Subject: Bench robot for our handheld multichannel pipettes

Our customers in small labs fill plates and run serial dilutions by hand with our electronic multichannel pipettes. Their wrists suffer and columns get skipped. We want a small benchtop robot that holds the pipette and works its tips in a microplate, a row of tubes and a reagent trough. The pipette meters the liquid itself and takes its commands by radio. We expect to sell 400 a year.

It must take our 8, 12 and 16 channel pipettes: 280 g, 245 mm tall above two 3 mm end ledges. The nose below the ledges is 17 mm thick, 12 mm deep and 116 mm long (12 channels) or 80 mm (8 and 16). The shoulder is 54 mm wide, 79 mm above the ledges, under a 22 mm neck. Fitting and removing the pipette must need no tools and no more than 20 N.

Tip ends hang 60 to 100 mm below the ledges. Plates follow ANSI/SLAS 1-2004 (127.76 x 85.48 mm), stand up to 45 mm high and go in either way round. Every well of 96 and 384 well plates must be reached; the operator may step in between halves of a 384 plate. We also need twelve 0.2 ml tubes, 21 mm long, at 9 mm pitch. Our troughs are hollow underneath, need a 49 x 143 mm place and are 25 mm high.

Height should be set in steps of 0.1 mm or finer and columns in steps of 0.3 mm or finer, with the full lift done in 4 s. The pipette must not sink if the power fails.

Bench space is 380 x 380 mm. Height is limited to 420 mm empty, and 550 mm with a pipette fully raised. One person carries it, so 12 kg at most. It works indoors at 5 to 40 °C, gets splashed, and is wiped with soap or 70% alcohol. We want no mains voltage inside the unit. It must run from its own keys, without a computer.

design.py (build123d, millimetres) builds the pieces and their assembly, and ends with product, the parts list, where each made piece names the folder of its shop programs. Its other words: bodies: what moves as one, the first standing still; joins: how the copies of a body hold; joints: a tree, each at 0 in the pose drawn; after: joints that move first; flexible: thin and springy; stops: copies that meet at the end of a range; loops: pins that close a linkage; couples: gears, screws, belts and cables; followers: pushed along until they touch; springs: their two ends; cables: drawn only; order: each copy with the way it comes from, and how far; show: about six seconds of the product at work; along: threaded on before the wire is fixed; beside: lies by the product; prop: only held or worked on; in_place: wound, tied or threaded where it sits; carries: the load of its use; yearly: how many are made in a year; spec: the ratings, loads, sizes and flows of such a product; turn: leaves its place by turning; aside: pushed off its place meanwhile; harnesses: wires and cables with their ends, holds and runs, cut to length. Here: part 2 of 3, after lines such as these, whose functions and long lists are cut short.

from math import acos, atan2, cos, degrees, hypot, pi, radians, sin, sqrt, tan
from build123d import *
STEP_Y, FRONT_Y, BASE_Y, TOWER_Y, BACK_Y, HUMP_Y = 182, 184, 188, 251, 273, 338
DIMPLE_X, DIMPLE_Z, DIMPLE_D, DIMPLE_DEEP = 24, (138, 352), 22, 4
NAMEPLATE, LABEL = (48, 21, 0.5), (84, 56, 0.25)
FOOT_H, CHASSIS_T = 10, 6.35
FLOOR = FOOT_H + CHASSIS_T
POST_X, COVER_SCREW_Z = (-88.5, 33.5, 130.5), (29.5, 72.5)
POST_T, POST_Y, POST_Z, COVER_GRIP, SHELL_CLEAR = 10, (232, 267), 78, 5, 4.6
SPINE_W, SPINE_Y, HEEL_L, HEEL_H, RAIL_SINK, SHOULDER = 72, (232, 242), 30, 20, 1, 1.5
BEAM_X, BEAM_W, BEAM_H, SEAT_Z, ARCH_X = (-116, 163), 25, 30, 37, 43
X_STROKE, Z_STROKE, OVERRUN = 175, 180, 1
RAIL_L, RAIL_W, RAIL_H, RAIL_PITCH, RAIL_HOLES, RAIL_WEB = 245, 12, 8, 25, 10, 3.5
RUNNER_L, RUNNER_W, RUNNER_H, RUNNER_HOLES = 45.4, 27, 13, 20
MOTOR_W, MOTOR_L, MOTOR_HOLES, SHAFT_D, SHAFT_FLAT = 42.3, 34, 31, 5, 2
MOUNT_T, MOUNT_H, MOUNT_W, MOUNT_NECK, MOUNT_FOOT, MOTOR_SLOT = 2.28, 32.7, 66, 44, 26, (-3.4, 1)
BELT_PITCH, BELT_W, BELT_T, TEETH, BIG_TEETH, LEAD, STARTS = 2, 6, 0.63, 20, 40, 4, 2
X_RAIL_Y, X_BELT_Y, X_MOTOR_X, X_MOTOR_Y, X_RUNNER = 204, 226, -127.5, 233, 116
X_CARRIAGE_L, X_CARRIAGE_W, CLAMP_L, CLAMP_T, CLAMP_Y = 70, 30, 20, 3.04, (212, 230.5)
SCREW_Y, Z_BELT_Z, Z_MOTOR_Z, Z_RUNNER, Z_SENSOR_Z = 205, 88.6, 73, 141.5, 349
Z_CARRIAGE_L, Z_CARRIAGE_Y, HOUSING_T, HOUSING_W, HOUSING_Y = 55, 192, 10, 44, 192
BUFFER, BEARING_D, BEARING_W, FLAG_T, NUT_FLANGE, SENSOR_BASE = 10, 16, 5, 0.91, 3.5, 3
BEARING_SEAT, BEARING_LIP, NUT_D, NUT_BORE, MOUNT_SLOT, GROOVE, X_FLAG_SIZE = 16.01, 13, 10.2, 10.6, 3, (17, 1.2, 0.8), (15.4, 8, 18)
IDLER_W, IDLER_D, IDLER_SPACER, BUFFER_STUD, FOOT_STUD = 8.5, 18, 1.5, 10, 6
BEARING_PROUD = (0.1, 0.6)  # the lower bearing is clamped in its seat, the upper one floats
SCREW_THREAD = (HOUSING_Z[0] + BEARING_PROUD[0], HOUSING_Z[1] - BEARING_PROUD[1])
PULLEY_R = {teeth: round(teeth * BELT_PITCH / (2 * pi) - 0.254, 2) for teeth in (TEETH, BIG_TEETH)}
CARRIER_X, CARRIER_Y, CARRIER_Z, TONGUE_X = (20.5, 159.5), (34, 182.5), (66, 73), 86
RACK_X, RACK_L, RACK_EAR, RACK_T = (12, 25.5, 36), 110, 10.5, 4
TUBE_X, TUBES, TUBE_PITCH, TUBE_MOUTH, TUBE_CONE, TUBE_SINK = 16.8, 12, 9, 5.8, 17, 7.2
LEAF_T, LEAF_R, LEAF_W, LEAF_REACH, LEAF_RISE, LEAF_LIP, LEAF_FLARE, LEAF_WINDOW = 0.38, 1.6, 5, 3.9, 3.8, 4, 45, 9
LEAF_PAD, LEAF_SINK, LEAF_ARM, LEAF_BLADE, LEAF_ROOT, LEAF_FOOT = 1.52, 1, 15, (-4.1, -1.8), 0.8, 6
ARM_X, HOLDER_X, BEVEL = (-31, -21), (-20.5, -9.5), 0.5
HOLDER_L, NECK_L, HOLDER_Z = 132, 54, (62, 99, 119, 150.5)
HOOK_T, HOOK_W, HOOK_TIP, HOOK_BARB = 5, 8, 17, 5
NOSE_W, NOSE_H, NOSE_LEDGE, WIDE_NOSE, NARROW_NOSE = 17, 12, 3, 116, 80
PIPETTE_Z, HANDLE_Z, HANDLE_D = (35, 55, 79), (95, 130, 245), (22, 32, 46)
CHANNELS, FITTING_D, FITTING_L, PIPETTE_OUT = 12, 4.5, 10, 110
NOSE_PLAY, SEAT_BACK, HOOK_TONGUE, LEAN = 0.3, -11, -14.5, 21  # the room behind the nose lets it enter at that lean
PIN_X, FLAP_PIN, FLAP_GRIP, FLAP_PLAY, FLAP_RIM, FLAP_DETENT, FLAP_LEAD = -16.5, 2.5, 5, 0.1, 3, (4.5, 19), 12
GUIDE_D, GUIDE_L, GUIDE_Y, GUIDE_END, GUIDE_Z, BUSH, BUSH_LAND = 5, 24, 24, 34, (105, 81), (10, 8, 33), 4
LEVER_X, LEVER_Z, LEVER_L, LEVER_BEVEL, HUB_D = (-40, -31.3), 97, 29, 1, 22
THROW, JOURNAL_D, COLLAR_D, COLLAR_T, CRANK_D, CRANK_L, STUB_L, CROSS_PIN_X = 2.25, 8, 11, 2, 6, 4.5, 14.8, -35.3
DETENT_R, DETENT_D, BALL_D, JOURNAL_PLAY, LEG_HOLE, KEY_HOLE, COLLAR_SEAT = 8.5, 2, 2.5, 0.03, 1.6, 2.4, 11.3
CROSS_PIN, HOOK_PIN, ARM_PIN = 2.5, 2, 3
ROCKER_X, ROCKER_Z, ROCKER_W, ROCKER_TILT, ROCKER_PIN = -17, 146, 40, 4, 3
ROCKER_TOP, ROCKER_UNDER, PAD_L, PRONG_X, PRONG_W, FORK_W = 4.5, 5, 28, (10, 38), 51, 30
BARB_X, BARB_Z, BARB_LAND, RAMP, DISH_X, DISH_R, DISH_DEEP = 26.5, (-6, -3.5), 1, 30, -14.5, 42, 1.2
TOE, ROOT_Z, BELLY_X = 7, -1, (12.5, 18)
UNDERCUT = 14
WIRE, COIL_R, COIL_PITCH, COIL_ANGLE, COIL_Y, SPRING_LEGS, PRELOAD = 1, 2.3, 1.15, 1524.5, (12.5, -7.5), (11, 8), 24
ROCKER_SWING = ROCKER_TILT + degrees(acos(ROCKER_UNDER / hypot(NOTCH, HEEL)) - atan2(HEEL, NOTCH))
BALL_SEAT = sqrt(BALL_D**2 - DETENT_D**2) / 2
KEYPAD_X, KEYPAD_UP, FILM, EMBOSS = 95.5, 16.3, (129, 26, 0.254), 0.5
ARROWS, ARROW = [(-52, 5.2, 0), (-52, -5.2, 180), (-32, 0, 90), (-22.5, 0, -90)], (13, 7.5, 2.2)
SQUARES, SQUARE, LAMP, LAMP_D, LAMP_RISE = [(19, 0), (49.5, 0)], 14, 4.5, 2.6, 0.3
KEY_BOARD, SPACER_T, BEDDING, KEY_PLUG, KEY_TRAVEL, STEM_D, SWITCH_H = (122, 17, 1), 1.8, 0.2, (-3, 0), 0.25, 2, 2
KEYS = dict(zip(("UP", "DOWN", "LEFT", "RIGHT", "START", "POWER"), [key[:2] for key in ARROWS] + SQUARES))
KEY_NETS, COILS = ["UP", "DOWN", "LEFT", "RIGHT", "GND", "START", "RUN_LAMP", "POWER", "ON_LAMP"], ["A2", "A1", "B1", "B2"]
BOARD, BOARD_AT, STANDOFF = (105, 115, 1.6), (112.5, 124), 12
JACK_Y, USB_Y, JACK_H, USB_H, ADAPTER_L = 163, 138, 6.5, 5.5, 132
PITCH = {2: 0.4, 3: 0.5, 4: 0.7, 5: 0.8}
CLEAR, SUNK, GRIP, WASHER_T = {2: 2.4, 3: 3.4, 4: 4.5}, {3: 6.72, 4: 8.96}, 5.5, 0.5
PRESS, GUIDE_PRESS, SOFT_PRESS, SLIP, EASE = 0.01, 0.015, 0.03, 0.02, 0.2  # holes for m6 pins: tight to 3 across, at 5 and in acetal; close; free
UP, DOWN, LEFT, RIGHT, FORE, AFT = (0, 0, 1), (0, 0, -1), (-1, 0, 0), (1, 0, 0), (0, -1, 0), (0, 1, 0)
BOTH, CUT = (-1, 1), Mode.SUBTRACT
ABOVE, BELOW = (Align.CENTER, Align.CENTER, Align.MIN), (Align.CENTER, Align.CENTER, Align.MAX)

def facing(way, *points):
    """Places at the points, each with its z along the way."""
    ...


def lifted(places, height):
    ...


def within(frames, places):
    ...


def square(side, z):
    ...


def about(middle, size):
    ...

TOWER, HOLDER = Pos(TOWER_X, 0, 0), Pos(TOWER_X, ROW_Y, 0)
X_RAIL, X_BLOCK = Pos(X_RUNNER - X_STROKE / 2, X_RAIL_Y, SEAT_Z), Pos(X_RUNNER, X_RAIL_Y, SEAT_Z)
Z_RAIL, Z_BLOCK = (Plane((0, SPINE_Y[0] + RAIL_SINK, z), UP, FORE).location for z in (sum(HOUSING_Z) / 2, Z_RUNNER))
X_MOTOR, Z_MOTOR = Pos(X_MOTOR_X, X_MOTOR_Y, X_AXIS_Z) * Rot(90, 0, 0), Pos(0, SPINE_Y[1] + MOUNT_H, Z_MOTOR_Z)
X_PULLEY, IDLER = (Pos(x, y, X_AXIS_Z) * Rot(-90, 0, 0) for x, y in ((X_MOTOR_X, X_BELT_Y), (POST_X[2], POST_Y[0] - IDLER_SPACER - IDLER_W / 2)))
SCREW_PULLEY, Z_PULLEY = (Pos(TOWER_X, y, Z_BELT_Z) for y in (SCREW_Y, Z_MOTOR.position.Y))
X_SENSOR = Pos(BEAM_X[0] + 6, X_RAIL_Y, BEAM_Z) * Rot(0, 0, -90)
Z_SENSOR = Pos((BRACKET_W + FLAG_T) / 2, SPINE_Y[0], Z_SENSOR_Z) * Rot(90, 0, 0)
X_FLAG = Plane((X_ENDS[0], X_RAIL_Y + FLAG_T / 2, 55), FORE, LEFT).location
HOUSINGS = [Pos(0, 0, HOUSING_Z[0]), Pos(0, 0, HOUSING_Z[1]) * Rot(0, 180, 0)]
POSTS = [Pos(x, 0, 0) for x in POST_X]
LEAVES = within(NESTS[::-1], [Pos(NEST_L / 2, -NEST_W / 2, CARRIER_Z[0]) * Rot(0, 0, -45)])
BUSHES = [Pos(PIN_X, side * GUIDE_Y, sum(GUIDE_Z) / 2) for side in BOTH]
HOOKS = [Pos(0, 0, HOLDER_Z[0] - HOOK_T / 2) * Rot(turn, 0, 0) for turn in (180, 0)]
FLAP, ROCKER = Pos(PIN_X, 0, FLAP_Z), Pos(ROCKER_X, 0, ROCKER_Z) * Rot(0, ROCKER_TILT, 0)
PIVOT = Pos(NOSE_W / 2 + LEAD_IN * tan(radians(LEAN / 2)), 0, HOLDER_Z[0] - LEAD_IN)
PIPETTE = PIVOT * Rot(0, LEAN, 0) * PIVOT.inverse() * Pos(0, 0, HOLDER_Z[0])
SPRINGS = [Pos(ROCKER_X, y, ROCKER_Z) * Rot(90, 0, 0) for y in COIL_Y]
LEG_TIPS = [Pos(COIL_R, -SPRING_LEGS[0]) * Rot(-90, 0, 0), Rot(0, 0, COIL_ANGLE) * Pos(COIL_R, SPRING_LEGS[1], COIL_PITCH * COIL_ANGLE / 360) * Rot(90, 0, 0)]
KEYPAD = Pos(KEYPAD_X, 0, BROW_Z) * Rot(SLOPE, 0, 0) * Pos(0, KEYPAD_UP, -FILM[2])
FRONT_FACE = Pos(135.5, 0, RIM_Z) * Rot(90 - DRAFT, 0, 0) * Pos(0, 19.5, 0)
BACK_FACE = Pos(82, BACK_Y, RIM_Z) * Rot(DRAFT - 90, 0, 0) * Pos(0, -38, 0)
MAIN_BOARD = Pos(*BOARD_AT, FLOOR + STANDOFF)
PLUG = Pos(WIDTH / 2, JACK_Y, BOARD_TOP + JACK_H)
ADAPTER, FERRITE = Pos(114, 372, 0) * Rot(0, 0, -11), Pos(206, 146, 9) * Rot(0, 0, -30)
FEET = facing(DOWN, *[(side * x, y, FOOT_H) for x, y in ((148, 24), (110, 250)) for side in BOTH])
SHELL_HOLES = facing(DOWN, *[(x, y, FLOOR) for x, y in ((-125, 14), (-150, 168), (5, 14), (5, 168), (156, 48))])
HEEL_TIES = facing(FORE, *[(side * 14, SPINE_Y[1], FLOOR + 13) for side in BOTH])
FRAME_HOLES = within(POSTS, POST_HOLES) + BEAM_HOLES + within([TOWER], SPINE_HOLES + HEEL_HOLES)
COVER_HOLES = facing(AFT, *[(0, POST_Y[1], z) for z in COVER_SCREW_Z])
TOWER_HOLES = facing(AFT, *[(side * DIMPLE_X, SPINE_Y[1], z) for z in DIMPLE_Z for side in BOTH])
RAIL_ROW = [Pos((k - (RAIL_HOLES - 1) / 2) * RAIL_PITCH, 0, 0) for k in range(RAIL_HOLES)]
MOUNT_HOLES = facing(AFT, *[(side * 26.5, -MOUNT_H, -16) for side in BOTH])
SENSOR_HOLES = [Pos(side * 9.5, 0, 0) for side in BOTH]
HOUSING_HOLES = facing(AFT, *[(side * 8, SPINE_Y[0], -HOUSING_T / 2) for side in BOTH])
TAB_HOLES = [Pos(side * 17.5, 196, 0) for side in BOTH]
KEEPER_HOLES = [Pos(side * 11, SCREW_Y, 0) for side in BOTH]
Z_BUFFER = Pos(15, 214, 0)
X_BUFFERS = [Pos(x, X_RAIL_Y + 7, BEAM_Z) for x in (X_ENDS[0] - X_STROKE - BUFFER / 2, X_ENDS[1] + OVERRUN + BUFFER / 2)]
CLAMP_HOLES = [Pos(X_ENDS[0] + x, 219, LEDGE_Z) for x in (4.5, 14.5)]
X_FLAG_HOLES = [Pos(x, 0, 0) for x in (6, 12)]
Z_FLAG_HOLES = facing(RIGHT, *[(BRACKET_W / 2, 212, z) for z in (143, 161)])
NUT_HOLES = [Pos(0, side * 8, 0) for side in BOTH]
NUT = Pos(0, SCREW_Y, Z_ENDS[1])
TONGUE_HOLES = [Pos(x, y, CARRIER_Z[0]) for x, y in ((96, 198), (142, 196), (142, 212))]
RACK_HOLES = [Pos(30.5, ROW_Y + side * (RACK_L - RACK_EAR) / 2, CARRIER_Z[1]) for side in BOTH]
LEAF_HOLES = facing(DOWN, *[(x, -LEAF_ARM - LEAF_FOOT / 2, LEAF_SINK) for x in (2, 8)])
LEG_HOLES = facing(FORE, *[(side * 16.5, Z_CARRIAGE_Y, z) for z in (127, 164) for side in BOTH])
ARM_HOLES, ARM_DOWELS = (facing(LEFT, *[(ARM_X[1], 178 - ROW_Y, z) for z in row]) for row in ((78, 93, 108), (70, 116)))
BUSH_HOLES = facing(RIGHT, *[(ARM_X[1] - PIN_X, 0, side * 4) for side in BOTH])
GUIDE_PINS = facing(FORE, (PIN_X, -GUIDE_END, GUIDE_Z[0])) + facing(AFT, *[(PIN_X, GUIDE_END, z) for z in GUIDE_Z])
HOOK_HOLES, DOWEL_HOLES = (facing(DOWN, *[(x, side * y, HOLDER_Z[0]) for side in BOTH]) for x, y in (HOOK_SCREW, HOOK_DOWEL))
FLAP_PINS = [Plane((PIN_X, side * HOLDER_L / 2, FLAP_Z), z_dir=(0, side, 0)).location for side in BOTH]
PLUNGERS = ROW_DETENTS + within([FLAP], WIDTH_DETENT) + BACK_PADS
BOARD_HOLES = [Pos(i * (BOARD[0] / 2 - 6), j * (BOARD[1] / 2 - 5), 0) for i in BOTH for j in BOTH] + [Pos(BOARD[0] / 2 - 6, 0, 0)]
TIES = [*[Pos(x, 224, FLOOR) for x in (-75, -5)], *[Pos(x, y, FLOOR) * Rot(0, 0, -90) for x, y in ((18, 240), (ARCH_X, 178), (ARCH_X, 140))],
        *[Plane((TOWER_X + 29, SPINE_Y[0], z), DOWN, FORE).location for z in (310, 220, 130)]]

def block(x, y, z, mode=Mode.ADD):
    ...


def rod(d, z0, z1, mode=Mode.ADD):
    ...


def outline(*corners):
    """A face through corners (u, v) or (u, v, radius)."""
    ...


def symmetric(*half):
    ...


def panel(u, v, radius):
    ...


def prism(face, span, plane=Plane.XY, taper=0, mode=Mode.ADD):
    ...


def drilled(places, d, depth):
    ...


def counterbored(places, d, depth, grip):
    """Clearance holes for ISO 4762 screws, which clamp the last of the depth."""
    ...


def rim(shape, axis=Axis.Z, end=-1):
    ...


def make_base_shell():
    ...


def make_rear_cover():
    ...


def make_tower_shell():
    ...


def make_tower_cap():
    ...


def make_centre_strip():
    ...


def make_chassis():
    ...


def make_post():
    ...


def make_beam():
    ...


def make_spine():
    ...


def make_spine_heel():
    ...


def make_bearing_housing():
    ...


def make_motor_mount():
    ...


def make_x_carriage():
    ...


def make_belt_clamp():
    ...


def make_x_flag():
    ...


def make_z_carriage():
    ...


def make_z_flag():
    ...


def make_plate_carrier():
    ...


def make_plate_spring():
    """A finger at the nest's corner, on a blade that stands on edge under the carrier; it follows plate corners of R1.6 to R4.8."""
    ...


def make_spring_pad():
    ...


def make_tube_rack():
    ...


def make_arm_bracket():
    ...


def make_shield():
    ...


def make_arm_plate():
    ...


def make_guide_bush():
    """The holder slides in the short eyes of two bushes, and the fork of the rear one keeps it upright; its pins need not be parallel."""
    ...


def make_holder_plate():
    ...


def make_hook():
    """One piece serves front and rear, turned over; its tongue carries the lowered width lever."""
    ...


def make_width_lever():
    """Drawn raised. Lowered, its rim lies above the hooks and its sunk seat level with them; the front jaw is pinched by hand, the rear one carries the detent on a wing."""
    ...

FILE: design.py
def make_gripper():
    (root, tip), (barb, under), fork = PRONG_X, BARB_Z, 1.5 - ROCKER_X
    with BuildPart() as gripper:
        with BuildSketch(Plane.XY.offset(barb)) as plan:
            SlotCenterPoint((root / 4, 0), (ROCKER_W / 2 - PAD_L, 0), ROCKER_W)
            add(panel(PRONG_X, about(0, PRONG_W), 2))
            SlotCenterPoint((tip, 0), (fork, 0), FORK_W, mode=CUT)
            fillet([v for v in plan.vertices() if abs(v.Y) < ROCKER_W / 2 + 1 and round(v.X, 3) in PRONG_X], 2.5)
        extrude(amount=ROCKER_TOP - barb)
        chamfer(rim(gripper), BEVEL)
        ramp = (tip - BARB_X - BARB_LAND) * tan(radians(RAMP))
        # The prongs are relieved at the root, so that a lifted pipette carries the barbs up with it
        belly = outline((-PAD_L, barb), (-PAD_L, -ROCKER_UNDER), (TOE, -ROCKER_UNDER), (TOE, ROOT_Z), (BELLY_X[0], ROOT_Z), (BELLY_X[1], under),
                        (BARB_X, under), (BARB_X - (under - barb) * tan(radians(UNDERCUT)), barb))
        prism(belly, about(0, PRONG_W), Plane.XZ, mode=CUT)
        prism(outline((BARB_X + BARB_LAND, barb), (tip, barb), (tip, barb + ramp)), about(0, PRONG_W), Plane.XZ, mode=CUT)
        with Locations((DISH_X, 0, ROCKER_TOP + DISH_R - DISH_DEEP)):
            Sphere(DISH_R, rotation=(90, 0, 0), mode=CUT)
        for y in COIL_Y:  # spring pockets
            prism(panel((-11, 3.6), (y - 7, y + 2), 2.5), (barb, 3), mode=CUT)
        drilled(facing(FORE, (0, -ROCKER_W / 2, 0)), ROCKER_PIN + 0.1, ROCKER_W)
    return gripper.part


def make_gripper_spring():
    with BuildPart() as spring:
        with BuildLine():
            coil = Helix(COIL_PITCH, COIL_PITCH * COIL_ANGLE / 360, COIL_R)
        with BuildSketch(Plane(coil @ 0, z_dir=coil % 0)):
            Circle(WIRE / 2)
        sweep(is_frenet=True)
        for tip, length in zip(LEG_TIPS, SPRING_LEGS):  # one leg in the holder, one under the thumb pad
            with Locations(tip):
                rod(WIRE - 0.02, 0, length + 0.05)
    return spring.part


def make_row_lever():
    with BuildPart() as lever:
        with BuildSketch(Plane.YZ.offset(LEVER_X[0])) as side:
            Circle(HUB_D / 2)
            add(panel(about(0, 10), (-LEVER_L, 0), 3))
            fillet([v for v in side.vertices() if -HUB_D / 2 < v.Y < -1], 5)
        extrude(amount=LEVER_X[1] - LEVER_X[0])
        chamfer(rim(lever, Axis.X, 0), LEVER_BEVEL)
        block((LEVER_X[1] - 2.5, 0), about(0, HUB_D), (-LEVER_L, -HUB_D / 2 - 1), CUT)
        with Locations(Plane.YZ.offset(LEVER_X[1])):
            drilled([Pos()], JOURNAL_D, 7)
            with PolarLocations(DETENT_R, 4):
                drilled([Pos()], DETENT_D, 1)
        drilled(facing(AFT, (CROSS_PIN_X, HUB_D / 2, 0)), CROSS_PIN - SOFT_PRESS, HUB_D - 2.5)
    return lever.part


def make_eccentric():
    with BuildPart() as eccentric:
        rod(JOURNAL_D - JOURNAL_PLAY, -STUB_L, 0)
        chamfer(rim(eccentric, end=0), BEVEL)
        rod(COLLAR_D, 0, COLLAR_T)
        with Locations((THROW, 0)):
            rod(CRANK_D - 0.04, COLLAR_T, COLLAR_T + CRANK_L)
        drilled(facing(AFT, (0, JOURNAL_D / 2, CROSS_PIN_X - ARM_X[1] + COLLAR_T)), CROSS_PIN - PRESS, JOURNAL_D)
    return eccentric.part


def key_faces():
    wide, high, base = ARROW
    with BuildSketch(mode=Mode.PRIVATE) as keys:
        with Locations(*[Pos(x, y) * Rot(0, 0, turn) for x, y, turn in ARROWS]):
            add(outline((-wide / 2, -base, 1), (wide / 2, -base, 1), (0, high - base, 1)))
        with Locations(*SQUARES):
            RectangleRounded(SQUARE, SQUARE, 2)
    return keys.sketch


def embossed(top, root, mode=Mode.ADD):
    """The keys up to that height, with a dot over each lamp; their slopes run on by root below."""
    prism(key_faces(), (top - EMBOSS - root, top), taper=45, mode=mode)
    with Locations(*[(x + LAMP, y + LAMP, top - root) for x, y in SQUARES]):
        Cone(LAMP_D / 2, LAMP_D / 2 - LAMP_RISE - root, LAMP_RISE + root, align=ABOVE, mode=mode)


def make_keypad_film():
    """One unbroken skin; the lamps shine through its dots, which are left unprinted."""
    long, wide, thick = FILM
    with BuildPart() as film:
        prism(panel(about(0, long), about(0, wide), 3), (0, thick))
        embossed(EMBOSS + thick, 0)
        embossed(EMBOSS, thick / 2, CUT)
    return film.part


def make_keypad_spacer():
    """It carries the film round each key; its thickness includes its two adhesive faces."""
    with BuildPart() as spacer:
        add(make_card((*KEY_BOARD[:2], SPACER_T)))
        with BuildSketch():
            with Locations(*[Pos(x, y) * Rot(0, 0, turn) * Pos(0, 1.8) for x, y, turn in ARROWS]):
                RectangleRounded(SQUARE, 11, 2)
            with Locations(*SQUARES):
                RectangleRounded(SQUARE + 2, SQUARE, 2)
        extrude(amount=SPACER_T, mode=CUT)
    return spacer.part


def make_card(size):
    """The nameplate, the rating label and the bare boards."""
    with BuildPart() as card:
        prism(panel(about(0, size[0]), about(0, size[1]), 2), (0, size[2]))
    return card.part


def make_main_board():
    with BuildPart() as board:
        add(make_card(BOARD))
        drilled(lifted(BOARD_HOLES, BOARD[2]), 3.2, BOARD[2])
    return board.part


# Bought parts
SCREWS = {
    "Frame screw": "ISO10642 M4x16", "Shell screw": "ISO7380 M3x12", "Cover screw": "ISO10642 M4x12", "Tower screw": "ISO4762 M4x12",
    "Spine screw": "ISO4762 M4x16", "Rail screw": "ISO4762 M3x8", "Runner screw": "ISO4762 M3x8", "Mount screw": "ISO4762 M4x8",
    "Motor screw": "ISO4762 M3x6", "Set screw": "ISO4026 M3x6", "Idler screw": "ISO7380 M3x20", "Sensor screw": "ISO4762 M3x8",
    "Flag screw": "ISO7380 M3x6", "Clamp screw": "ISO4762 M3x8", "Nut screw": "ISO4762 M3x10", "Strip screw": "ISO4762 M3x14",
    "Carrier screw": "ISO10642 M4x16", "Rack screw": "ISO10642 M3x10", "Leaf screw": "ISO4762 M2x5", "Bracket screw": "ISO4762 M3x16",
    "Arm screw": "ISO4762 M4x16", "Bush screw": "ISO4762 M3x12", "Hook screw": "ISO10642 M3x12", "Board screw": "ISO4762 M3x6",
    "Keeper screw": "ISO7380 M4x8"}
PINS = {"Gripper pin": (ROCKER_PIN, 50), "Hinge pin": (FLAP_PIN, 24), "Hook dowel": (HOOK_PIN, 10), "Arm dowel": (ARM_PIN, 12), "Cross pin": (CROSS_PIN, 16)}


def make_screw(name):
    standard, size = SCREWS[name].split(" M")
    d, length = map(float, size.split("x"))
    top, key = {"ISO4762": (d, 0.8 * d), "ISO7380": (0.55 * d, 0.65 * d), "ISO10642": (0, 0.65 * d), "ISO4026": (0, 0.5 * d)}[standard]
    with BuildPart() as screw:
        rod(d, -length, 0)
        if standard == "ISO4762":
            rod(3.8 if d == 2 else 1.5 * d + 1, 0, top)
            chamfer(rim(screw), 0.1 * d)
        elif standard == "ISO7380":
            rod(1.9 * d, 0, top)
            fillet(rim(screw), 0.5 * d)
        elif standard == "ISO10642":
            Cone(d / 2, 1.12 * d, 0.62 * d, align=BELOW)
        with BuildSketch(Plane.XY.offset(top)):
            RegularPolygon(round(2 * key) / 4, 6, major_radius=False)
        extrude(amount=-0.45 * d, mode=CUT)
    return screw.part


def make_pin(d, length):
    with BuildPart() as pin:
        rod(d, 0, length)
        chamfer(pin.edges().filter_by(GeomType.CIRCLE), 0.1 * d)
    return pin.part


def make_guide_pin():
    with BuildPart() as pin:
        add(make_pin(GUIDE_D, GUIDE_L))
        drilled([Pos(0, 0, GUIDE_L)], 3, 5)  # pulling thread
    return pin.part


def make_ring(outside, bore, z0, z1):
    with BuildPart() as ring:
        rod(outside, z0, z1)
        rod(bore, z0, z1, CUT)
    return ring.part


def make_inner_ring():
    with BuildPart() as ring:
        add(make_ring(8.5, SHAFT_D, 0, BEARING_W))
        add(make_ring(9, 7.44, *about(BEARING_W / 2, 2.06)), mode=CUT)
    return ring.part


def make_outer_ring():
    with BuildPart() as ring:
        add(make_ring(BEARING_D, 9, 0, BEARING_W))
        add(make_ring(10, 7.5, *about(BEARING_W / 2, 2)))
    return ring.part


def make_insert():
    return make_ring(4, 3, -6, 0)


def make_buffer(d, high, stud, length):
    with BuildPart() as buffer:
        rod(d, 0, high)
        fillet(rim(buffer), 1)
        rod(stud, -length, 0)
    return buffer.part


def make_rail():
    with BuildPart() as rail:
        Box(RAIL_L, RAIL_W, RAIL_H, align=ABOVE)
        counterbored(lifted(RAIL_ROW, RAIL_H), 3, RAIL_H, RAIL_WEB)
        for y in about(0, RAIL_W):
            block(about(0, RAIL_L), about(y, 2), (4.5, 6.5), CUT)
    return rail.part


def make_runner():
    with BuildPart() as runner:
        block(about(0, RUNNER_L), about(0, RUNNER_W), (3, RUNNER_H))
        block(about(0, RUNNER_L), about(0, RAIL_W + 0.06), (0, RAIL_H + 0.03), CUT)
        for y in about(0, RAIL_W):
            block(about(0, RUNNER_L), about(y, 1.94), about(5.5, 1.94))
        drilled(square(RUNNER_HOLES, RUNNER_H), 3, 3.5)
    return runner.part


def make_motor():
    with BuildPart() as motor:
        Box(MOTOR_W, MOTOR_W, MOTOR_L, align=BELOW)
        chamfer(motor.edges().filter_by(Axis.Z), 4)
        rod(22, 0, 2)
        rod(SHAFT_D + 0.06, 4 - MOTOR_L, 2, CUT)
        drilled(square(MOTOR_HOLES, 0), 3, 4.5)
    return motor.part


def make_motor_shaft():
    with BuildPart() as shaft:
        rod(SHAFT_D, 4.1 - MOTOR_L, 20)
        block((SHAFT_FLAT, SHAFT_D), about(0, SHAFT_D), (4, 20), CUT)
    return shaft.part


GRUB = facing(RIGHT, (8, 0, -7.5))


def make_pulley(teeth):
    with BuildPart() as pulley:
        rod(16, -11.5, -4.5)
        add(make_wheel(teeth, SHAFT_D, 9, 2 * PULLEY_R[teeth] + 4))
        rod(SHAFT_D, -11.5, 0, CUT)
        drilled(GRUB, 3, 8)
    return pulley.part


def make_wheel(teeth, bore, width, flange):
    with BuildPart() as wheel:
        rod(flange, *about(0, width))
        add(make_ring(flange, 2 * PULLEY_R[teeth], *about(0, BELT_W + 1)), mode=CUT)
        rod(bore, *about(0, width), CUT)
    return wheel.part


def make_belt(teeth, other, span):
    with BuildPart() as belt:
        with BuildSketch():
            for grown, mode in ((BELT_T, Mode.ADD), (0, CUT)):
                a, b = PULLEY_R[teeth] + grown, PULLEY_R[other] + grown
                c = (a - b) / span
                s = sqrt(1 - c * c)
                with BuildLine():
                    near = ThreePointArc((a * c, a * s), (-a, 0), (a * c, -a * s))
                    far = ThreePointArc((span + b * c, -b * s), (span + b, 0), (span + b * c, b * s))
                    Line(near @ 1, far @ 0)
                    Line(far @ 1, near @ 0)
                make_face(mode=mode)
        extrude(amount=BELT_W / 2, both=True)
    return belt.part


def make_lead_screw():
    with BuildPart() as screw:
        rod(8, *SCREW_THREAD)
        rod(SHAFT_D, Z_BELT_Z - 11.5, SCREW_THREAD[1] + BEARING_W)
        block((SHAFT_FLAT, SHAFT_D), about(0, SHAFT_D), (0, Z_BELT_Z), CUT)
    return screw.part


def make_lead_nut():
    with BuildPart() as nut:
        rod(22, 0, NUT_FLANGE)
        rod(NUT_D, -15, 0)
        rod(8, -15, NUT_FLANGE, CUT)
        drilled(lifted(NUT_HOLES, NUT_FLANGE), CLEAR[3], NUT_FLANGE)
    return nut.part


def make_sensor():
    with BuildPart() as sensor:
        Box(25, 6, SENSOR_BASE, align=ABOVE)
        with GridLocations(7.5, 0, 2, 1):
            Box(4.5, 6, 10, align=ABOVE)
        drilled(lifted(SENSOR_HOLES, SENSOR_BASE), 3.2, SENSOR_BASE)
    return sensor.part


def make_plunger():
    with BuildPart() as plunger:
        rod(4, -9.3, -0.3)
        rod(BALL_D + 0.06, -4, 0, CUT)
        with BuildSketch(Plane.XY.offset(-9.3)):
            RegularPolygon(1, 6, major_radius=False)
        extrude(amount=2, mode=CUT)
    return plunger.part


def make_ball():
    with BuildPart() as ball:
        Sphere(BALL_D / 2)
    return ball.part


def make_key_switch():
    with BuildPart() as switch:
        Box(5.2, 5.2, 0.9, align=ABOVE)
        rod(STEM_D + 0.06, 0.25, 1, CUT)
    return switch.part


def make_key_stem():
    with BuildPart() as stem:
        rod(STEM_D, 0.25 + KEY_TRAVEL, SWITCH_H)
    return stem.part


def make_standoff():
    with BuildPart() as standoff:
        with BuildSketch():
            RegularPolygon(2.75, 6, major_radius=False)
        extrude(amount=-STANDOFF)
        rod(3, -STANDOFF - 6, -STANDOFF)
        rod(3, -7, 0, CUT)
    return standoff.part


def make_tie_mount():
    with BuildPart() as mount:
        Box(10, 10, 3.5, align=ABOVE)
        block(about(0, 3.2), about(0, 10), (1, 2.5), CUT)
    return mount.part


def make_adapter():
    with BuildPart() as adapter:
        Box(ADAPTER_L, 58, 32, align=ABOVE)
        fillet(adapter.edges(), 3)
    return adapter.part


def make_ferrite():
    with BuildPart() as ferrite:
        Box(32, 18, 18)
        chamfer(ferrite.edges().filter_by(Axis.X), 3)
        with Locations((0, -4, 9)), GridLocations(16, 0, 2, 1):
            Box(5, 5, 2, mode=CUT)
        drilled(facing(RIGHT, (16, 0, 0)), 3.6, 32)
    return ferrite.part


def make_supply_plug():
    with BuildPart() as plug:
        with Locations(Plane.YZ):
            rod(10, -2.7, 10.5)
            add(make_ring(5.5, 2.1, -12.2, -2.7))
        with Locations((6, 0, 0)):
            Cone(2.8, 4, 14, align=BELOW)
    return plug.part


def make_pipette():
    """The user's 12-channel pipette, without tips."""
    (hip, waist, shoulder), end = PIPETTE_Z, WIDE_NOSE / 2 + NOSE_LEDGE
    with BuildPart() as pipette:
        prism(symmetric((end, 0), (end, hip, 6), (NECK_L / 2, waist, 10), (NECK_L / 2, shoulder)), about(0, NOSE_W), Plane.YZ)
        fillet(rim(pipette), 1)
        prism(panel(about(0, NOSE_W), about(0, WIDE_NOSE), 2), (-NOSE_H, 0))
        with GridLocations(0, TUBE_PITCH, 1, CHANNELS):
            rod(FITTING_D, -NOSE_H - FITTING_L, -NOSE_H)
        rod(HANDLE_D[0], shoulder, HANDLE_Z[0])
        for d, z in zip(HANDLE_D, HANDLE_Z):  # handle
            with BuildSketch(Plane.XY.offset(z)):
                Circle(d / 2)
        loft(ruled=True)
        fillet(rim(pipette), 8)
    return pipette.part


if __name__ == "__main__":
    screw, pin = {name: make_screw(name) for name in SCREWS}, {name: make_pin(*size) for name, size in PINS.items()}
    rails, runners, motors = [X_RAIL, TOWER * Z_RAIL], [X_BLOCK, TOWER * Z_BLOCK], [X_MOTOR, TOWER * Z_MOTOR]
    sensors, housings = [X_SENSOR, TOWER * Z_SENSOR], within([TOWER], HOUSINGS)
    bearings, bushes = [at * Pos(0, SCREW_Y, proud - BEARING_W) for at, proud in zip(housings, BEARING_PROUD)], within([HOLDER], BUSHES)
    assembly = Compound(children=[
        Pos() * make_chassis(),  # Chassis-1
        Pos() * make_base_shell(),  # Base shell-1
        Pos() * make_rear_cover(),  # Rear cover-1
        TOWER * make_tower_shell(),  # Tower shell-1
        TOWER * make_tower_cap(),  # Tower cap-1
        TOWER * make_centre_strip(),  # Centre strip-1
        TOWER * make_spine(),  # Spine-1
        TOWER * make_spine_heel(),  # Spine heel-1
        Pos() * make_beam(),  # Beam-1
        *[at * make_post() for at in POSTS],  # Post
        *[at * make_buffer(20, FOOT_H, 5, FOOT_STUD) for at in FEET],  # Foot
        *[at * make_insert() for at in SHELL_HOLES],  # Insert
        *[at * make_ring(7, 3.2, 0, WASHER_T) for at in lifted(SHELL_HOLES, CHASSIS_T)],  # Shell washer
        *[at * make_rail() for at in rails],  # Rail
        *[at * make_runner() for at in runners],  # Runner
        *[at * make_motor_mount() for at in motors],  # Motor mount
        *[at * make_motor() for at in motors],  # Motor
        *[at * make_motor_shaft() for at in motors],  # Motor shaft
        *[at * make_pulley(TEETH) for at in (X_PULLEY, SCREW_PULLEY)],  # Pulley
        Z_PULLEY * make_pulley(BIG_TEETH),  # Large pulley-1
        IDLER * make_wheel(TEETH, 6.06, IDLER_W, IDLER_D),  # Idler-1
        IDLER * make_ring(6, 3, *about(0, IDLER_W)),  # Idler hub-1
        IDLER * make_ring(5, 3.2, IDLER_W / 2, IDLER_W / 2 + IDLER_SPACER),  # Idler spacer-1
        X_PULLEY * make_belt(TEETH, TEETH, POST_X[2] - X_MOTOR_X),  # Shuttle belt-1
        SCREW_PULLEY * Rot(0, 0, 90) * make_belt(TEETH, BIG_TEETH, Z_MOTOR.position.Y - SCREW_Y),  # Lift belt-1
        *[at * make_sensor() for at in sensors],  # Home sensor
        *[at * make_buffer(BUFFER, BUFFER, 4, BUFFER_STUD) for at in X_BUFFERS + within(housings, [Z_BUFFER])],  # Buffer
        Pos() * make_x_carriage(),  # X carriage-1
        Pos() * make_belt_clamp(),  # Belt clamp-1
        X_FLAG * make_x_flag(),  # X flag-1
        Pos() * make_plate_carrier(),  # Plate carrier-1
        Pos() * make_tube_rack(),  # Tube rack-1
        *[at * make_spring_pad() for at in LEAVES],  # Spring pad
        *[at * make_plate_spring() for at in LEAVES],  # Plate spring
        *[at * make_bearing_housing() for at in housings],  # Bearing housing
        *[at * make_outer_ring() for at in bearings],  # Outer ring
        *[at * make_inner_ring() for at in bearings],  # Inner ring
        TOWER * Pos(0, SCREW_Y) * make_lead_screw(),  # Lead screw-1
        SCREW_PULLEY * make_ring(7, 5.2, 4.5, 10.5),  # Pulley spacer-1
        TOWER * NUT * make_lead_nut(),  # Lead nut-1
        TOWER * make_z_carriage(),  # Z carriage-1
        TOWER * make_z_flag(),  # Z flag-1
        TOWER * make_arm_bracket(),  # Arm bracket-1
        TOWER * make_shield(),  # Shield-1
        HOLDER * make_arm_plate(),  # Arm plate-1
        *[at * make_guide_bush() for at in bushes],  # Guide bush
        HOLDER * make_holder_plate(),  # Holder plate-1
        *[HOLDER * at * make_hook() for at in HOOKS],  # Hook
        HOLDER * FLAP * make_width_lever(),  # Width lever-1
        HOLDER * ROCKER * make_gripper(),  # Gripper-1
        *[HOLDER * at * make_gripper_spring() for at in SPRINGS],  # Gripper spring
        HOLDER * Pos(0, 0, LEVER_Z) * make_row_lever(),  # Row lever-1
        HOLDER * Pos(ARM_X[1] - COLLAR_T, 0, LEVER_Z) * Rot(0, 90, 0) * make_eccentric(),  # Eccentric-1
        *[HOLDER * at * make_plunger() for at in PLUNGERS],  # Plunger

        *[HOLDER * at * make_ball() for at in lifted(PLUNGERS, -BALL_SEAT)],  # Plunger ball
        HOLDER * PIPETTE * make_pipette(),  # Pipette-1
        KEYPAD * make_keypad_film(),  # Keypad film-1
        KEYPAD * Pos(0, 0, -SPACER_T) * make_keypad_spacer(),  # Keypad spacer-1
        KEYPAD * Pos(0, 0, -SPACER_T - KEY_BOARD[2]) * make_card(KEY_BOARD),  # Key board-1
        *[KEYPAD * Pos(*key, -SPACER_T) * make_key_switch() for key in KEYS.values()],  # Key switch
        *[KEYPAD * Pos(*key, -SPACER_T) * make_key_stem() for key in KEYS.values()],  # Key stem
        FRONT_FACE * make_card(NAMEPLATE),  # Nameplate-1
        BACK_FACE * make_card(LABEL),  # Rating label-1
        MAIN_BOARD * make_main_board(),  # Main board-1
        *[MAIN_BOARD * at * make_standoff() for at in BOARD_HOLES],  # Standoff
        *[at * make_tie_mount() for at in TIES],  # Tie mount
        ADAPTER * make_adapter(),  # Mains adapter-1
        FERRITE * make_ferrite(),  # Ferrite-1
        PLUG * make_supply_plug(),  # Supply plug-1
        *[HOLDER * at * make_guide_pin() for at in lifted(GUIDE_PINS, -GUIDE_L)],  # Guide pin
        HOLDER * ROCKER * Pos(0, 24, 0) * Rot(90, 0, 0) * pin["Gripper pin"],  # Gripper pin-1
        *[HOLDER * at * pin["Hinge pin"] for at in lifted(FLAP_PINS, -25)],  # Hinge pin
        *[HOLDER * at * pin["Hook dowel"] for at in lifted(DOWEL_HOLES, -5.2)],  # Hook dowel
        HOLDER * Pos(CROSS_PIN_X, 8, LEVER_Z) * Rot(90, 0, 0) * pin["Cross pin"],  # Cross pin-1
        *[HOLDER * at * pin["Arm dowel"] for at in lifted(ARM_DOWELS, -6)],  # Arm dowel
        *[at * screw["Frame screw"] for at in lifted(FRAME_HOLES, CHASSIS_T)],  # Frame screw
        *[at * screw["Shell screw"] for at in lifted(SHELL_HOLES, CHASSIS_T + WASHER_T)],  # Shell screw
        *[at * screw["Cover screw"] for at in lifted(within(POSTS, COVER_HOLES), COVER_GRIP)],  # Cover screw
        *[TOWER * at * screw["Tower screw"] for at in lifted(TOWER_HOLES, TOWER_Y - SPINE_Y[1] - DIMPLE_DEEP)],  # Tower screw
        *[TOWER * at * screw["Spine screw"] for at in lifted(within(HOUSINGS, HOUSING_HOLES) + HEEL_TIES, GRIP)],  # Spine screw
        *[housings[0] * at * screw["Keeper screw"] for at in lifted(KEEPER_HOLES, BEARING_PROUD[0])],  # Keeper screw
        *[at * screw["Rail screw"] for at in within(rails, lifted(RAIL_ROW, RAIL_WEB))],  # Rail screw
        *[at * screw["Runner screw"] for at in within(runners, square(RUNNER_HOLES, RUNNER_H + 5))],  # Runner screw
        *[at * screw["Mount screw"] for at in within(motors, lifted(MOUNT_HOLES, MOUNT_T))],  # Mount screw
        *[at * screw["Motor screw"] for at in within(motors, square(MOTOR_HOLES, MOUNT_T))],  # Motor screw
        *[at * screw["Set screw"] for at in within([X_PULLEY, SCREW_PULLEY, Z_PULLEY], GRUB)],  # Set screw
        IDLER * Pos(0, 0, -IDLER_W / 2) * Rot(180, 0, 0) * screw["Idler screw"],  # Idler screw-1
        *[at * screw["Sensor screw"] for at in within(sensors, lifted(SENSOR_HOLES, SENSOR_BASE))],  # Sensor screw
        *[at * screw["Flag screw"] for at in lifted(within([X_FLAG], X_FLAG_HOLES) + within([TOWER], Z_FLAG_HOLES), FLAG_T)],  # Flag screw
        *[at * screw["Clamp screw"] for at in lifted(CLAMP_HOLES, BELT_T + CLAMP_T)],  # Clamp screw
        *[TOWER * NUT * at * screw["Nut screw"] for at in lifted(NUT_HOLES, NUT_FLANGE)],  # Nut screw
        *[at * Pos(0, 0, -HOUSING_T) * Rot(180, 0, 0) * screw["Strip screw"] for at in within(housings, TAB_HOLES)],  # Strip screw
        *[at * screw["Carrier screw"] for at in lifted(TONGUE_HOLES, CARRIER_Z[1] - CARRIER_Z[0])],  # Carrier screw
        *[at * screw["Rack screw"] for at in lifted(RACK_HOLES, RACK_T)],  # Rack screw
        *[at * screw["Leaf screw"] for at in within(LEAVES, lifted(LEAF_HOLES, LEAF_PAD + LEAF_T))],  # Leaf screw
        *[TOWER * at * screw["Bracket screw"] for at in lifted(LEG_HOLES, 10)],  # Bracket screw
        *[HOLDER * at * screw["Arm screw"] for at in lifted(ARM_HOLES, GRIP)],  # Arm screw
        *[at * screw["Bush screw"] for at in within(bushes, lifted(BUSH_HOLES, 5))],  # Bush screw
        *[HOLDER * at * screw["Hook screw"] for at in lifted(HOOK_HOLES, HOOK_T)],  # Hook screw
        *[MAIN_BOARD * at * screw["Board screw"] for at in lifted(BOARD_HOLES, BOARD[2])],  # Board screw
    ])


def copies(piece, first, last=None):
    """Copies 1 to first, or first to last."""
    return [f"{piece}-{k}" for k in (range(first, last + 1) if last else range(1, first + 1))]


def put(names, side=None, travel=40):
    return {"put": names if isinstance(names, list) else [names], **({"from": side, "travel": travel} if side else {})}


def group(name, *steps):
    return {"group": name, "steps": steps}


def made(material, finish, *names):
    return {name: {"folder": name.lower().replace(" ", "_"), "material": material, "finish": finish} for name in names}


def bought(name, material, finish, grams, *threads):
    return {"bought": name, "material": material, "finish": finish, "grams": grams, "threads": sum(threads, [])}


def thread(male, d, places, depth, pitch=None):
    return [{"male": male, "d": d, "pitch": pitch or PITCH[d], "from": at.position, "to": spot(at, 0, 0, -depth)} for at in places]


def spot(frame, x=0, y=0, z=0):
    return [round(v, 3) for v in (frame * Pos(x, y, z)).position]


def way(frame, x=0, y=0, z=0):
    return spot(Rot(*frame.orientation), x, y, z)


def lead(copy, frame, at, out):
    return {"on": copy, "by": "lead", "at": spot(frame, *at), "out": way(frame, *out)}


def joint(name, kind, on, at, axis, **more):
    return {"name": name, "type": kind, "on": on, "moves": name, "at": at, "axis": axis, **more}


MOTOR = "NEMA 17 stepper motor 42 x 34, 1.8 deg, 1 A, 0.28 N m, 6 W, with leads"
GUIDE, PLUNGER, IDLER_UNIT = "miniature linear guide size 12, long block, rail 245", "ball spring plunger M4 x 9, 4 to 10 N", "GT2 idler 20 teeth on ball bearings, bore 3"
X_TURN, Z_TURN = 360 / (TEETH * BELT_PITCH), 360 / LEAD * TEETH / BIG_TEETH  # degrees of the motor to a millimetre
SWITCH = "tactile switch 5.2 x 5.2 x 2, 2.5 N, 12 V 50 mA"
SLOPE_OUT = Plane(KEYPAD).z_dir
HANK = [spot(Pos(238, 315) * Rot(0, 0, 30 - k), 48 * cos(radians(60 * k)), -24 * sin(radians(60 * k)), 4 + k) for k in range(-1, 18)]

product = {
    "name": "Benchtop pipetting robot",
    "yearly": 400,
    "pieces": {
        **made("cast polyurethane", "white paint", "Base shell", "Rear cover", "Tower shell", "Tower cap"),
        **made("mild steel S235", "zinc steel", "Chassis"),
        **made("aluminium 6061-T6", "black anodised aluminium", "Post", "Beam", "Spine", "Spine heel", "Bearing housing", "X carriage"),
        **made("aluminium 6061-T6", "aluminium", "Z carriage", "Plate carrier", "Tube rack", "Arm bracket", "Arm plate", "Holder plate", "Hook", "Width lever"),
        **made("stainless steel 304", "stainless steel", "Motor mount", "Belt clamp", "X flag", "Z flag", "Shield", "Spring pad"),
        **made("stainless steel 304", "white paint", "Centre strip"),
        **made("stainless steel 303", "stainless steel", "Eccentric"),
        **made("stainless spring steel 301", "stainless steel", "Plate spring", "Gripper spring"),
        **made("bronze CuSn12", "bronze", "Guide bush"),
        **made("acetal (POM)", "black plastic", "Gripper", "Row lever"),
        "Keypad film": {"folder": "keypad_film", "material": "PET", "finish": "#d5dde8 plastic", "flexible": True},
        **made("PET", "#e4e4de plastic", "Keypad spacer", "Nameplate", "Rating label"),
        **made("FR4", "green plastic", "Main board", "Key board"),
        **{name: {"bought": size, "material": "stainless steel 304", "finish": "stainless steel"} for name, size in SCREWS.items()},
        **{name: {"bought": f"ISO2338 {d}x{length}", "material": "stainless steel 303", "finish": "stainless steel"} for name, (d, length) in PINS.items()},
        "Guide pin": bought("dowel pin ISO 8735 5 m6 x 24, hardened, with air flat and pulling thread", "stainless steel 420", "stainless steel", 3.4),
        "Shell washer": {"bought": "ISO7089 M3", "material": "stainless steel 304", "finish": "stainless steel"},
        "Insert": {"bought": "INSERT M3x6"},
        "Outer ring": {"bought": "BEARING 625"},
        "Inner ring": {"bought": "BEARING 625"},
        "Foot": bought("rubber buffer 20 x 10 with M5 stud", "rubber", "light grey rubber", 9, thread(True, 5, [Pos()], FOOT_STUD)),
        "Buffer": bought("rubber buffer 10 x 10 with M4 stud", "rubber", "black rubber", 2, thread(True, 4, [Pos()], BUFFER_STUD)),
        "Rail": bought(GUIDE, "stainless steel 440C", "steel", 160),
        "Runner": bought(GUIDE, "stainless steel 440C", "steel", 54, thread(False, 3, square(RUNNER_HOLES, RUNNER_H), 3.5)),
        "Motor": bought(MOTOR, "steel", "black paint", 220, thread(False, 3, square(MOTOR_HOLES, 0), 4.5)),
        "Motor shaft": bought(MOTOR, "steel", "steel", 8),
        "Pulley": bought("GT2 timing pulley 20 teeth, bore 5", "aluminium", "aluminium", 6, thread(False, 3, GRUB, 5.5)),
        "Large pulley": bought("GT2 timing pulley 40 teeth, bore 5", "aluminium", "aluminium", 16, thread(False, 3, GRUB, 5.5)),
        "Idler": bought(IDLER_UNIT, "aluminium", "aluminium", 4),
        "Idler hub": bought(IDLER_UNIT, "steel", "steel", 2),
        "Idler spacer": bought("spacer ring 3.2 x 5 x 1.5", "stainless steel 304", "stainless steel", 0.14),
        "Pulley spacer": bought("spacer ring 5.2 x 7 x 6", "stainless steel 304", "stainless steel", 0.8),
        "Shuttle belt": bought("GT2 timing belt 6 x 556, glass cord", "rubber", "black rubber", 5),
        "Lift belt": bought("GT2 timing belt 6 x 200, glass cord", "rubber", "black rubber", 2),
        "Lead screw": bought("rolled lead screw Tr8x4 (P2) x 286 with 5 k5 journals", "stainless steel 303", "stainless steel", 90,
                             thread(True, 8, [Pos(0, 0, SCREW_THREAD[1])], SCREW_THREAD[1] - SCREW_THREAD[0], LEAD / STARTS)),
        "Lead nut": bought("flanged polymer lead screw nut Tr8x4 (P2), low backlash", "acetal (POM)", "white plastic", 3, thread(False, 8, [Pos(0, 0, NUT_FLANGE)], 18.5, LEAD / STARTS)),
        "Home sensor": bought("slotted optical sensor 3.3 V 15 mA, 3 mm gap, with leads", "PBT-GF30", "black plastic", 3),
        "Plunger": bought(PLUNGER, "stainless steel 303", "stainless steel", 0.6, thread(True, 4, [Pos(0, 0, -0.3)], 9)),
        "Plunger ball": bought(PLUNGER, "stainless steel 440C", "stainless steel", 0.06),
        "Key switch": bought(SWITCH, "PBT-GF30", "black plastic", 0.04),
        "Key stem": bought(SWITCH, "PBT-GF30", "black plastic", 0.007),
        "Standoff": bought("hexagon standoff M3 x 12, male and female", "brass C360", "brass", 3, thread(False, 3, [Pos()], 7), thread(True, 3, [Pos(0, 0, -STANDOFF)], 6)),
        "Tie mount": bought("self-adhesive cable tie mount 10 x 10", "PA6", "black plastic", 0.4),
        "Mains adapter": bought("desktop mains adapter, class II, 24 V DC 75 W out, with leads", "PC V0", "black plastic", 320),
        "Ferrite": bought("clip-on ferrite for 3.5 mm cable", "PA6", "black plastic", 18),
        "Supply plug": bought("angled barrel plug 5.5 x 2.1", "PVC", "black plastic", 6),
        "Pipette": {**bought("handheld multichannel pipette, 12 channels", "PC", "white plastic", 280), "prop": True},
    },
    "bodies": {
        "frame": ["Chassis-1"],
        "x motor": ["Motor shaft-1", "Pulley-1", "Set screw-1"],
        "idler": ["Idler-1"],
        "shuttle": ["Runner-1", "X carriage-1", "Belt clamp-1", "X flag-1", "Plate carrier-1", "Tube rack-1", *copies("Plate spring", 2), *copies("Spring pad", 2),
                    *copies("Leaf screw", 4), *copies("Runner screw", 4), *copies("Clamp screw", 2), *copies("Flag screw", 2), *copies("Carrier screw", 3), *copies("Rack screw", 2)],
        "z motor": ["Motor shaft-2", "Large pulley-1", "Set screw-3"],
        "lead screw": ["Lead screw-1", "Pulley-2", "Pulley spacer-1", "Set screw-2", *copies("Inner ring", 2)],
        "lift": ["Runner-2", "Z carriage-1", "Lead nut-1", "Z flag-1", "Arm bracket-1", "Shield-1", "Arm plate-1", *copies("Guide bush", 2), *copies("Plunger", 2),
                 *copies("Runner screw", 5, 8), *copies("Nut screw", 2), *copies("Flag screw", 3, 4), *copies("Bracket screw", 4), *copies("Arm screw", 3), *copies("Bush screw", 4),
                 *copies("Arm dowel", 2)],
        "holder": ["Holder plate-1", "Gripper pin-1", *copies("Gripper spring", 2), *copies("Plunger", 4, 5), *copies("Hook", 2), *copies("Guide pin", 3), *copies("Hinge pin", 2),
                   *copies("Hook dowel", 2), *copies("Hook screw", 2)],
        "row lever": ["Row lever-1", "Eccentric-1", "Cross pin-1"],
        "width lever": ["Width lever-1", "Plunger-3"],
        "gripper": ["Gripper-1"],
        "pipette": ["Pipette-1"],
        "supply plug": ["Supply plug-1"],
        **{f"ball {k}": [f"Plunger ball-{k}"] for k, _ in enumerate(PLUNGERS, 1)},
        **{f"stem {k}": [f"Key stem-{k}"] for k, _ in enumerate(KEYS, 1)},
    },
    "joins": [
        *[[name, "Base shell-1", "overmould"] for name in copies("Insert", len(SHELL_HOLES))],
        *[[name, "Holder plate-1", "press"] for name in ["Gripper pin-1", *copies("Guide pin", 3), *copies("Hinge pin", 2), *copies("Hook dowel", 2)]],
        *[[name, "Arm bracket-1", "press"] for name in copies("Arm dowel", 2)],
        *[[name, "Lead screw-1", "press"] for name in copies("Inner ring", 2)],
        *[[name, "Chassis-1", "glue"] for name in copies("Tie mount", 5)],
        *[[name, "Spine-1", "glue"] for name in copies("Tie mount", 6, 8)],
        *[[name, "Key board-1", "solder"] for name in copies("Key switch", len(KEYS))],
        # Thread locker on what turns or is not drawn tight
        *[[f"Set screw-{k}", pulley, "glue"] for k, pulley in enumerate(("Pulley-1", "Pulley-2", "Large pulley-1"), 1)],
        *[[f"Plunger-{k}", plate, "glue"] for k, plate in enumerate(("Arm plate-1", "Arm plate-1", "Width lever-1", "Holder plate-1", "Holder plate-1"), 1)],
        *[[name, "Spine-1", "glue"] for name in copies("Tower screw", 4)], ["Idler screw-1", "Post-3", "glue"],
        ["Cross pin-1", "Eccentric-1", "press"], ["Cross pin-1", "Row lever-1", "press"],
        ["Tower cap-1", "Tower shell-1", "glue"], ["Shield-1", "Arm bracket-1", "glue"], ["Nameplate-1", "Base shell-1", "glue"], ["Rating label-1", "Rear cover-1", "glue"],
        ["Key board-1", "Base shell-1", "glue"], ["Keypad spacer-1", "Key board-1", "glue"],
        ["Keypad film-1", "Keypad spacer-1", "glue"], ["Keypad film-1", "Base shell-1", "glue"],
    ],
    "joints": [
        joint("x motor", "hinge", "frame", spot(X_PULLEY), AFT, range=[-X_STROKE * X_TURN, OVERRUN * X_TURN], after={"z motor": 90 * Z_TURN}),
        joint("idler", "hinge", "frame", spot(IDLER), AFT),
        joint("shuttle", "slide", "frame", spot(X_BLOCK, z=RAIL_H / 2), RIGHT, range=[-X_STROKE, OVERRUN]),
        joint("z motor", "hinge", "frame", spot(Z_PULLEY), DOWN, range=[0, Z_STROKE * Z_TURN]),
        joint("lead screw", "hinge", "frame", spot(SCREW_PULLEY), DOWN),
        joint("lift", "slide", "frame", spot(TOWER * Z_BLOCK, z=RAIL_H / 2), UP, range=[0, Z_STROKE]),
        joint("row lever", "hinge", "lift", spot(HOLDER, ARM_X[0], 0, LEVER_Z), RIGHT, range=[-90, 90], holds_by=["Plunger ball-1", "Row lever-1"]),
        joint("holder", "slide", "lift", spot(HOLDER, PIN_X, -GUIDE_Y, GUIDE_Z[0]), AFT, range=[-THROW, THROW]),
        joint("width lever", "hinge", "holder", spot(HOLDER * FLAP), AFT, range=[0, 90], holds_by=["Plunger ball-3", "Holder plate-1"]),
        joint("gripper", "hinge", "holder", spot(HOLDER * ROCKER), FORE, range=[0, ROCKER_SWING]),
        joint("pipette", "turn-slide", "holder", spot(HOLDER * PIVOT), way(PIPETTE, z=1), about=FORE, range={"turn": [0, LEAN], "slide": [0, PIPETTE_OUT]}, loose=True),
        joint("supply plug", "slide", "frame", spot(PLUG), RIGHT, range=[0, 13], loose=True),  # it also turns in its jack
        *[joint(f"ball {k + 1}", "slide", on, spot(HOLDER * at), -Plane(at).z_dir, range=[0, 0.8])
          for k, (on, at) in enumerate(zip(("lift", "lift", "width lever", "holder", "holder"), PLUNGERS))],
        *[joint(f"stem {k}", "slide", "frame", spot(KEYPAD, *key), -SLOPE_OUT, range=[0, KEY_TRAVEL]) for k, key in enumerate(KEYS.values(), 1)],
    ],
    "stops": [{"joint": name, "at": at, "between": [a, b]} for name, at, a, b in (
        ("shuttle", -X_STROKE, "X carriage-1", "Buffer-1"), ("shuttle", OVERRUN, "X carriage-1", "Buffer-2"),
        ("lift", 0, "Z carriage-1", "Buffer-3"), ("lift", Z_STROKE, "Z carriage-1", "Buffer-4"),
        ("row lever", -90, "Eccentric-1", "Holder plate-1"), ("row lever", 90, "Eccentric-1", "Holder plate-1"),
        ("width lever", 0, "Width lever-1", "Holder plate-1"), ("width lever", 90, "Width lever-1", "Hook-1"),
        ("gripper", 0, "Gripper-1", "Holder plate-1"), ("gripper", ROCKER_SWING, "Gripper-1", "Holder plate-1"))],
    "loops": [{"type": "slot", "between": ["holder", "row lever"], "at": spot(HOLDER, HOLDER_X[0] + 2, 0, LEVER_Z - THROW), "axis": RIGHT, "along": UP}],
    "couples": [
        {"follows": "idler", "drive": "x motor", "between": ["Idler-1", "Pulley-1"], "belt": "Shuttle belt-1"},
        {"follows": "shuttle", "drive": "x motor", "ratio": 1 / X_TURN, "between": ["Belt clamp-1", "Pulley-1"], "belt": "Shuttle belt-1"},
        {"follows": "lead screw", "drive": "z motor", "ratio": BIG_TEETH / TEETH, "between": ["Pulley-2", "Large pulley-1"], "belt": "Lift belt-1"},
        {"follows": "lift", "drive": "lead screw", "ratio": LEAD / 360, "starts": STARTS, "between": ["Lead nut-1", "Lead screw-1"]},
    ],
    "followers": [{"joint": "gripper", "between": ["Gripper-1", "Pipette-1"], "toward": -1},
                  *[{"joint": f"ball {k}", "between": [f"Plunger ball-{k}", *tracks], "toward": -1}
                    for k, tracks in enumerate((["Row lever-1"], ["Row lever-1"], ["Holder plate-1", "Hook-2"], ["Pipette-1"], ["Pipette-1"]), 1)]],
    "springs": [{"copy": f"Gripper spring-{k}", "from": ["holder", spot(HOLDER * at * LEG_TIPS[0])], "to": ["gripper", spot(HOLDER * at * LEG_TIPS[1])]}
                for k, at in enumerate(SPRINGS, 1)],
    "beside": ["Mains adapter-1", "Ferrite-1"],
    "harnesses": [
        {"name": "Drive loom", "after": "Frame screw-13",
         "ends": {**{ref: {"board": "Main board-1", "ref": ref, "keyed": "length and label"} for ref in ("J3", "J4", "J5", "J6")},
                  "X motor": lead("Motor-1", X_MOTOR, (MOTOR_W / 2, 0, 5 - MOTOR_L), RIGHT), "X home": lead("Home sensor-1", X_SENSOR, (0, -3, 1.6), FORE),
                  "Z motor": lead("Motor-2", TOWER * Z_MOTOR, (MOTOR_W / 2, 0, 5 - MOTOR_L), RIGHT), "Z home": lead("Home sensor-2", TOWER * Z_SENSOR, (7, -3, 1.6), FORE)},
         "holds": {**{f"t{k}": {"tie": f"Tie mount-{k}", "at": spot(at, z=3.5 + d / 2), "along": way(at, 1)}
                      for k, (at, d) in enumerate(zip(TIES, (3.2, 3.2, 3.2, 4.4, 3.8, 2.1, 2.1, 2.1)), 1)},
                   "fork": {"at": [ARCH_X - 8, 223, FLOOR + 5], "along": [1, -0.5, 0]}},
         "runs": [["X motor", 75, [-100, 254, 42], [-100, 232, 36], [-92, 224, 24], "t1"], ["X home", 85, [-121, 205, 42], [-121, 212, 26], [-110, 223, 21], "t1"],
                  ["Z motor", 60, [3, 272, 44], [13, 260, 32], "t3"], ["Z home", 38, "t6", 92, "t7", 92, "t8", 130, [8, 228, 95], [10, 243, 70], [16, 254, 35], "t3"],
                  {"via": ["t1", 72, "t2", 43, "fork", 55, [ARCH_X, 208, 21], "t4", 40, "t5"], "cover": "ties"}, ["t3", 28, "fork"],
                  ["t4", 60, [52, 160, 38], [62, 156, 47], "J3"], ["t5", 55, [50, 126, 36], [62, 128, 47], "J5"],
                  ["t5", 70, [48, 114, 30], [62, 106, 46], "J4"], ["t5", 85, [44, 102, 28], [62, 92, 46], "J6"]],
         "wires": [wire for axis, motor, home in (("X", "J3", "J4"), ("Z", "J5", "J6")) for wire in (
             *[[f"{axis}_{coil}", f"{motor}.{k}", f"{axis} motor.{k}", f"AWG26 {colour}", 0.8] for k, (coil, colour) in enumerate(zip(COILS, ("black", "green", "red", "blue")), 1)],
             *[[net, f"{home}.{k}", f"{axis} home.{k}", f"AWG26 {colour}", 0.02] for k, (net, colour) in enumerate((("+3V3", "brown"), (f"{axis}_HOME", "white"), ("GND", "blue")), 1)])]},
        {"name": "Keypad lead", "after": "Frame screw-13",
         "ends": {"main": {"board": "Main board-1", "ref": "J7"}, "keys": {"board": "Key board-1", "ref": "J1"}},
         "runs": [["main", 125, [104, 66, 47], [120, 48, 30], [100, 32, 26], "keys"]],
         "wires": [[net, f"main.{k}", f"keys.{k}", "AWG28 grey", 0.01] for k, net in enumerate(KEY_NETS, 1)]},
        {"name": "Supply lead",
         "ends": {"adapter": lead("Mains adapter-1", ADAPTER, (ADAPTER_L / 2, 0, 14), RIGHT),
                  "inlet": {"on": "Main board-1", "ref": "J1", "drawn": "Supply plug-1", "by": "barrel", "at": spot(PLUG, 6, 0, -14), "out": DOWN}},
         "holds": {"ferrite": {"by": "Ferrite-1", "at": spot(FERRITE), "along": way(FERRITE, -1)}},
         "runs": [["adapter", 900, *HANK, [268, 300, 22], [256, 265, 6], [264, 225, 2], [261, 168, 2], [240, 135, 7], "ferrite", 45, "inlet"]],
         "cables": [{"kind": "2x0.5 supply cable", "d": 3.5, "from": "adapter", "to": "inlet", "cores": [["VIN", "1", "1", "red", 2.9], ["GND", "2", "2", "black", 2.9]]}]},
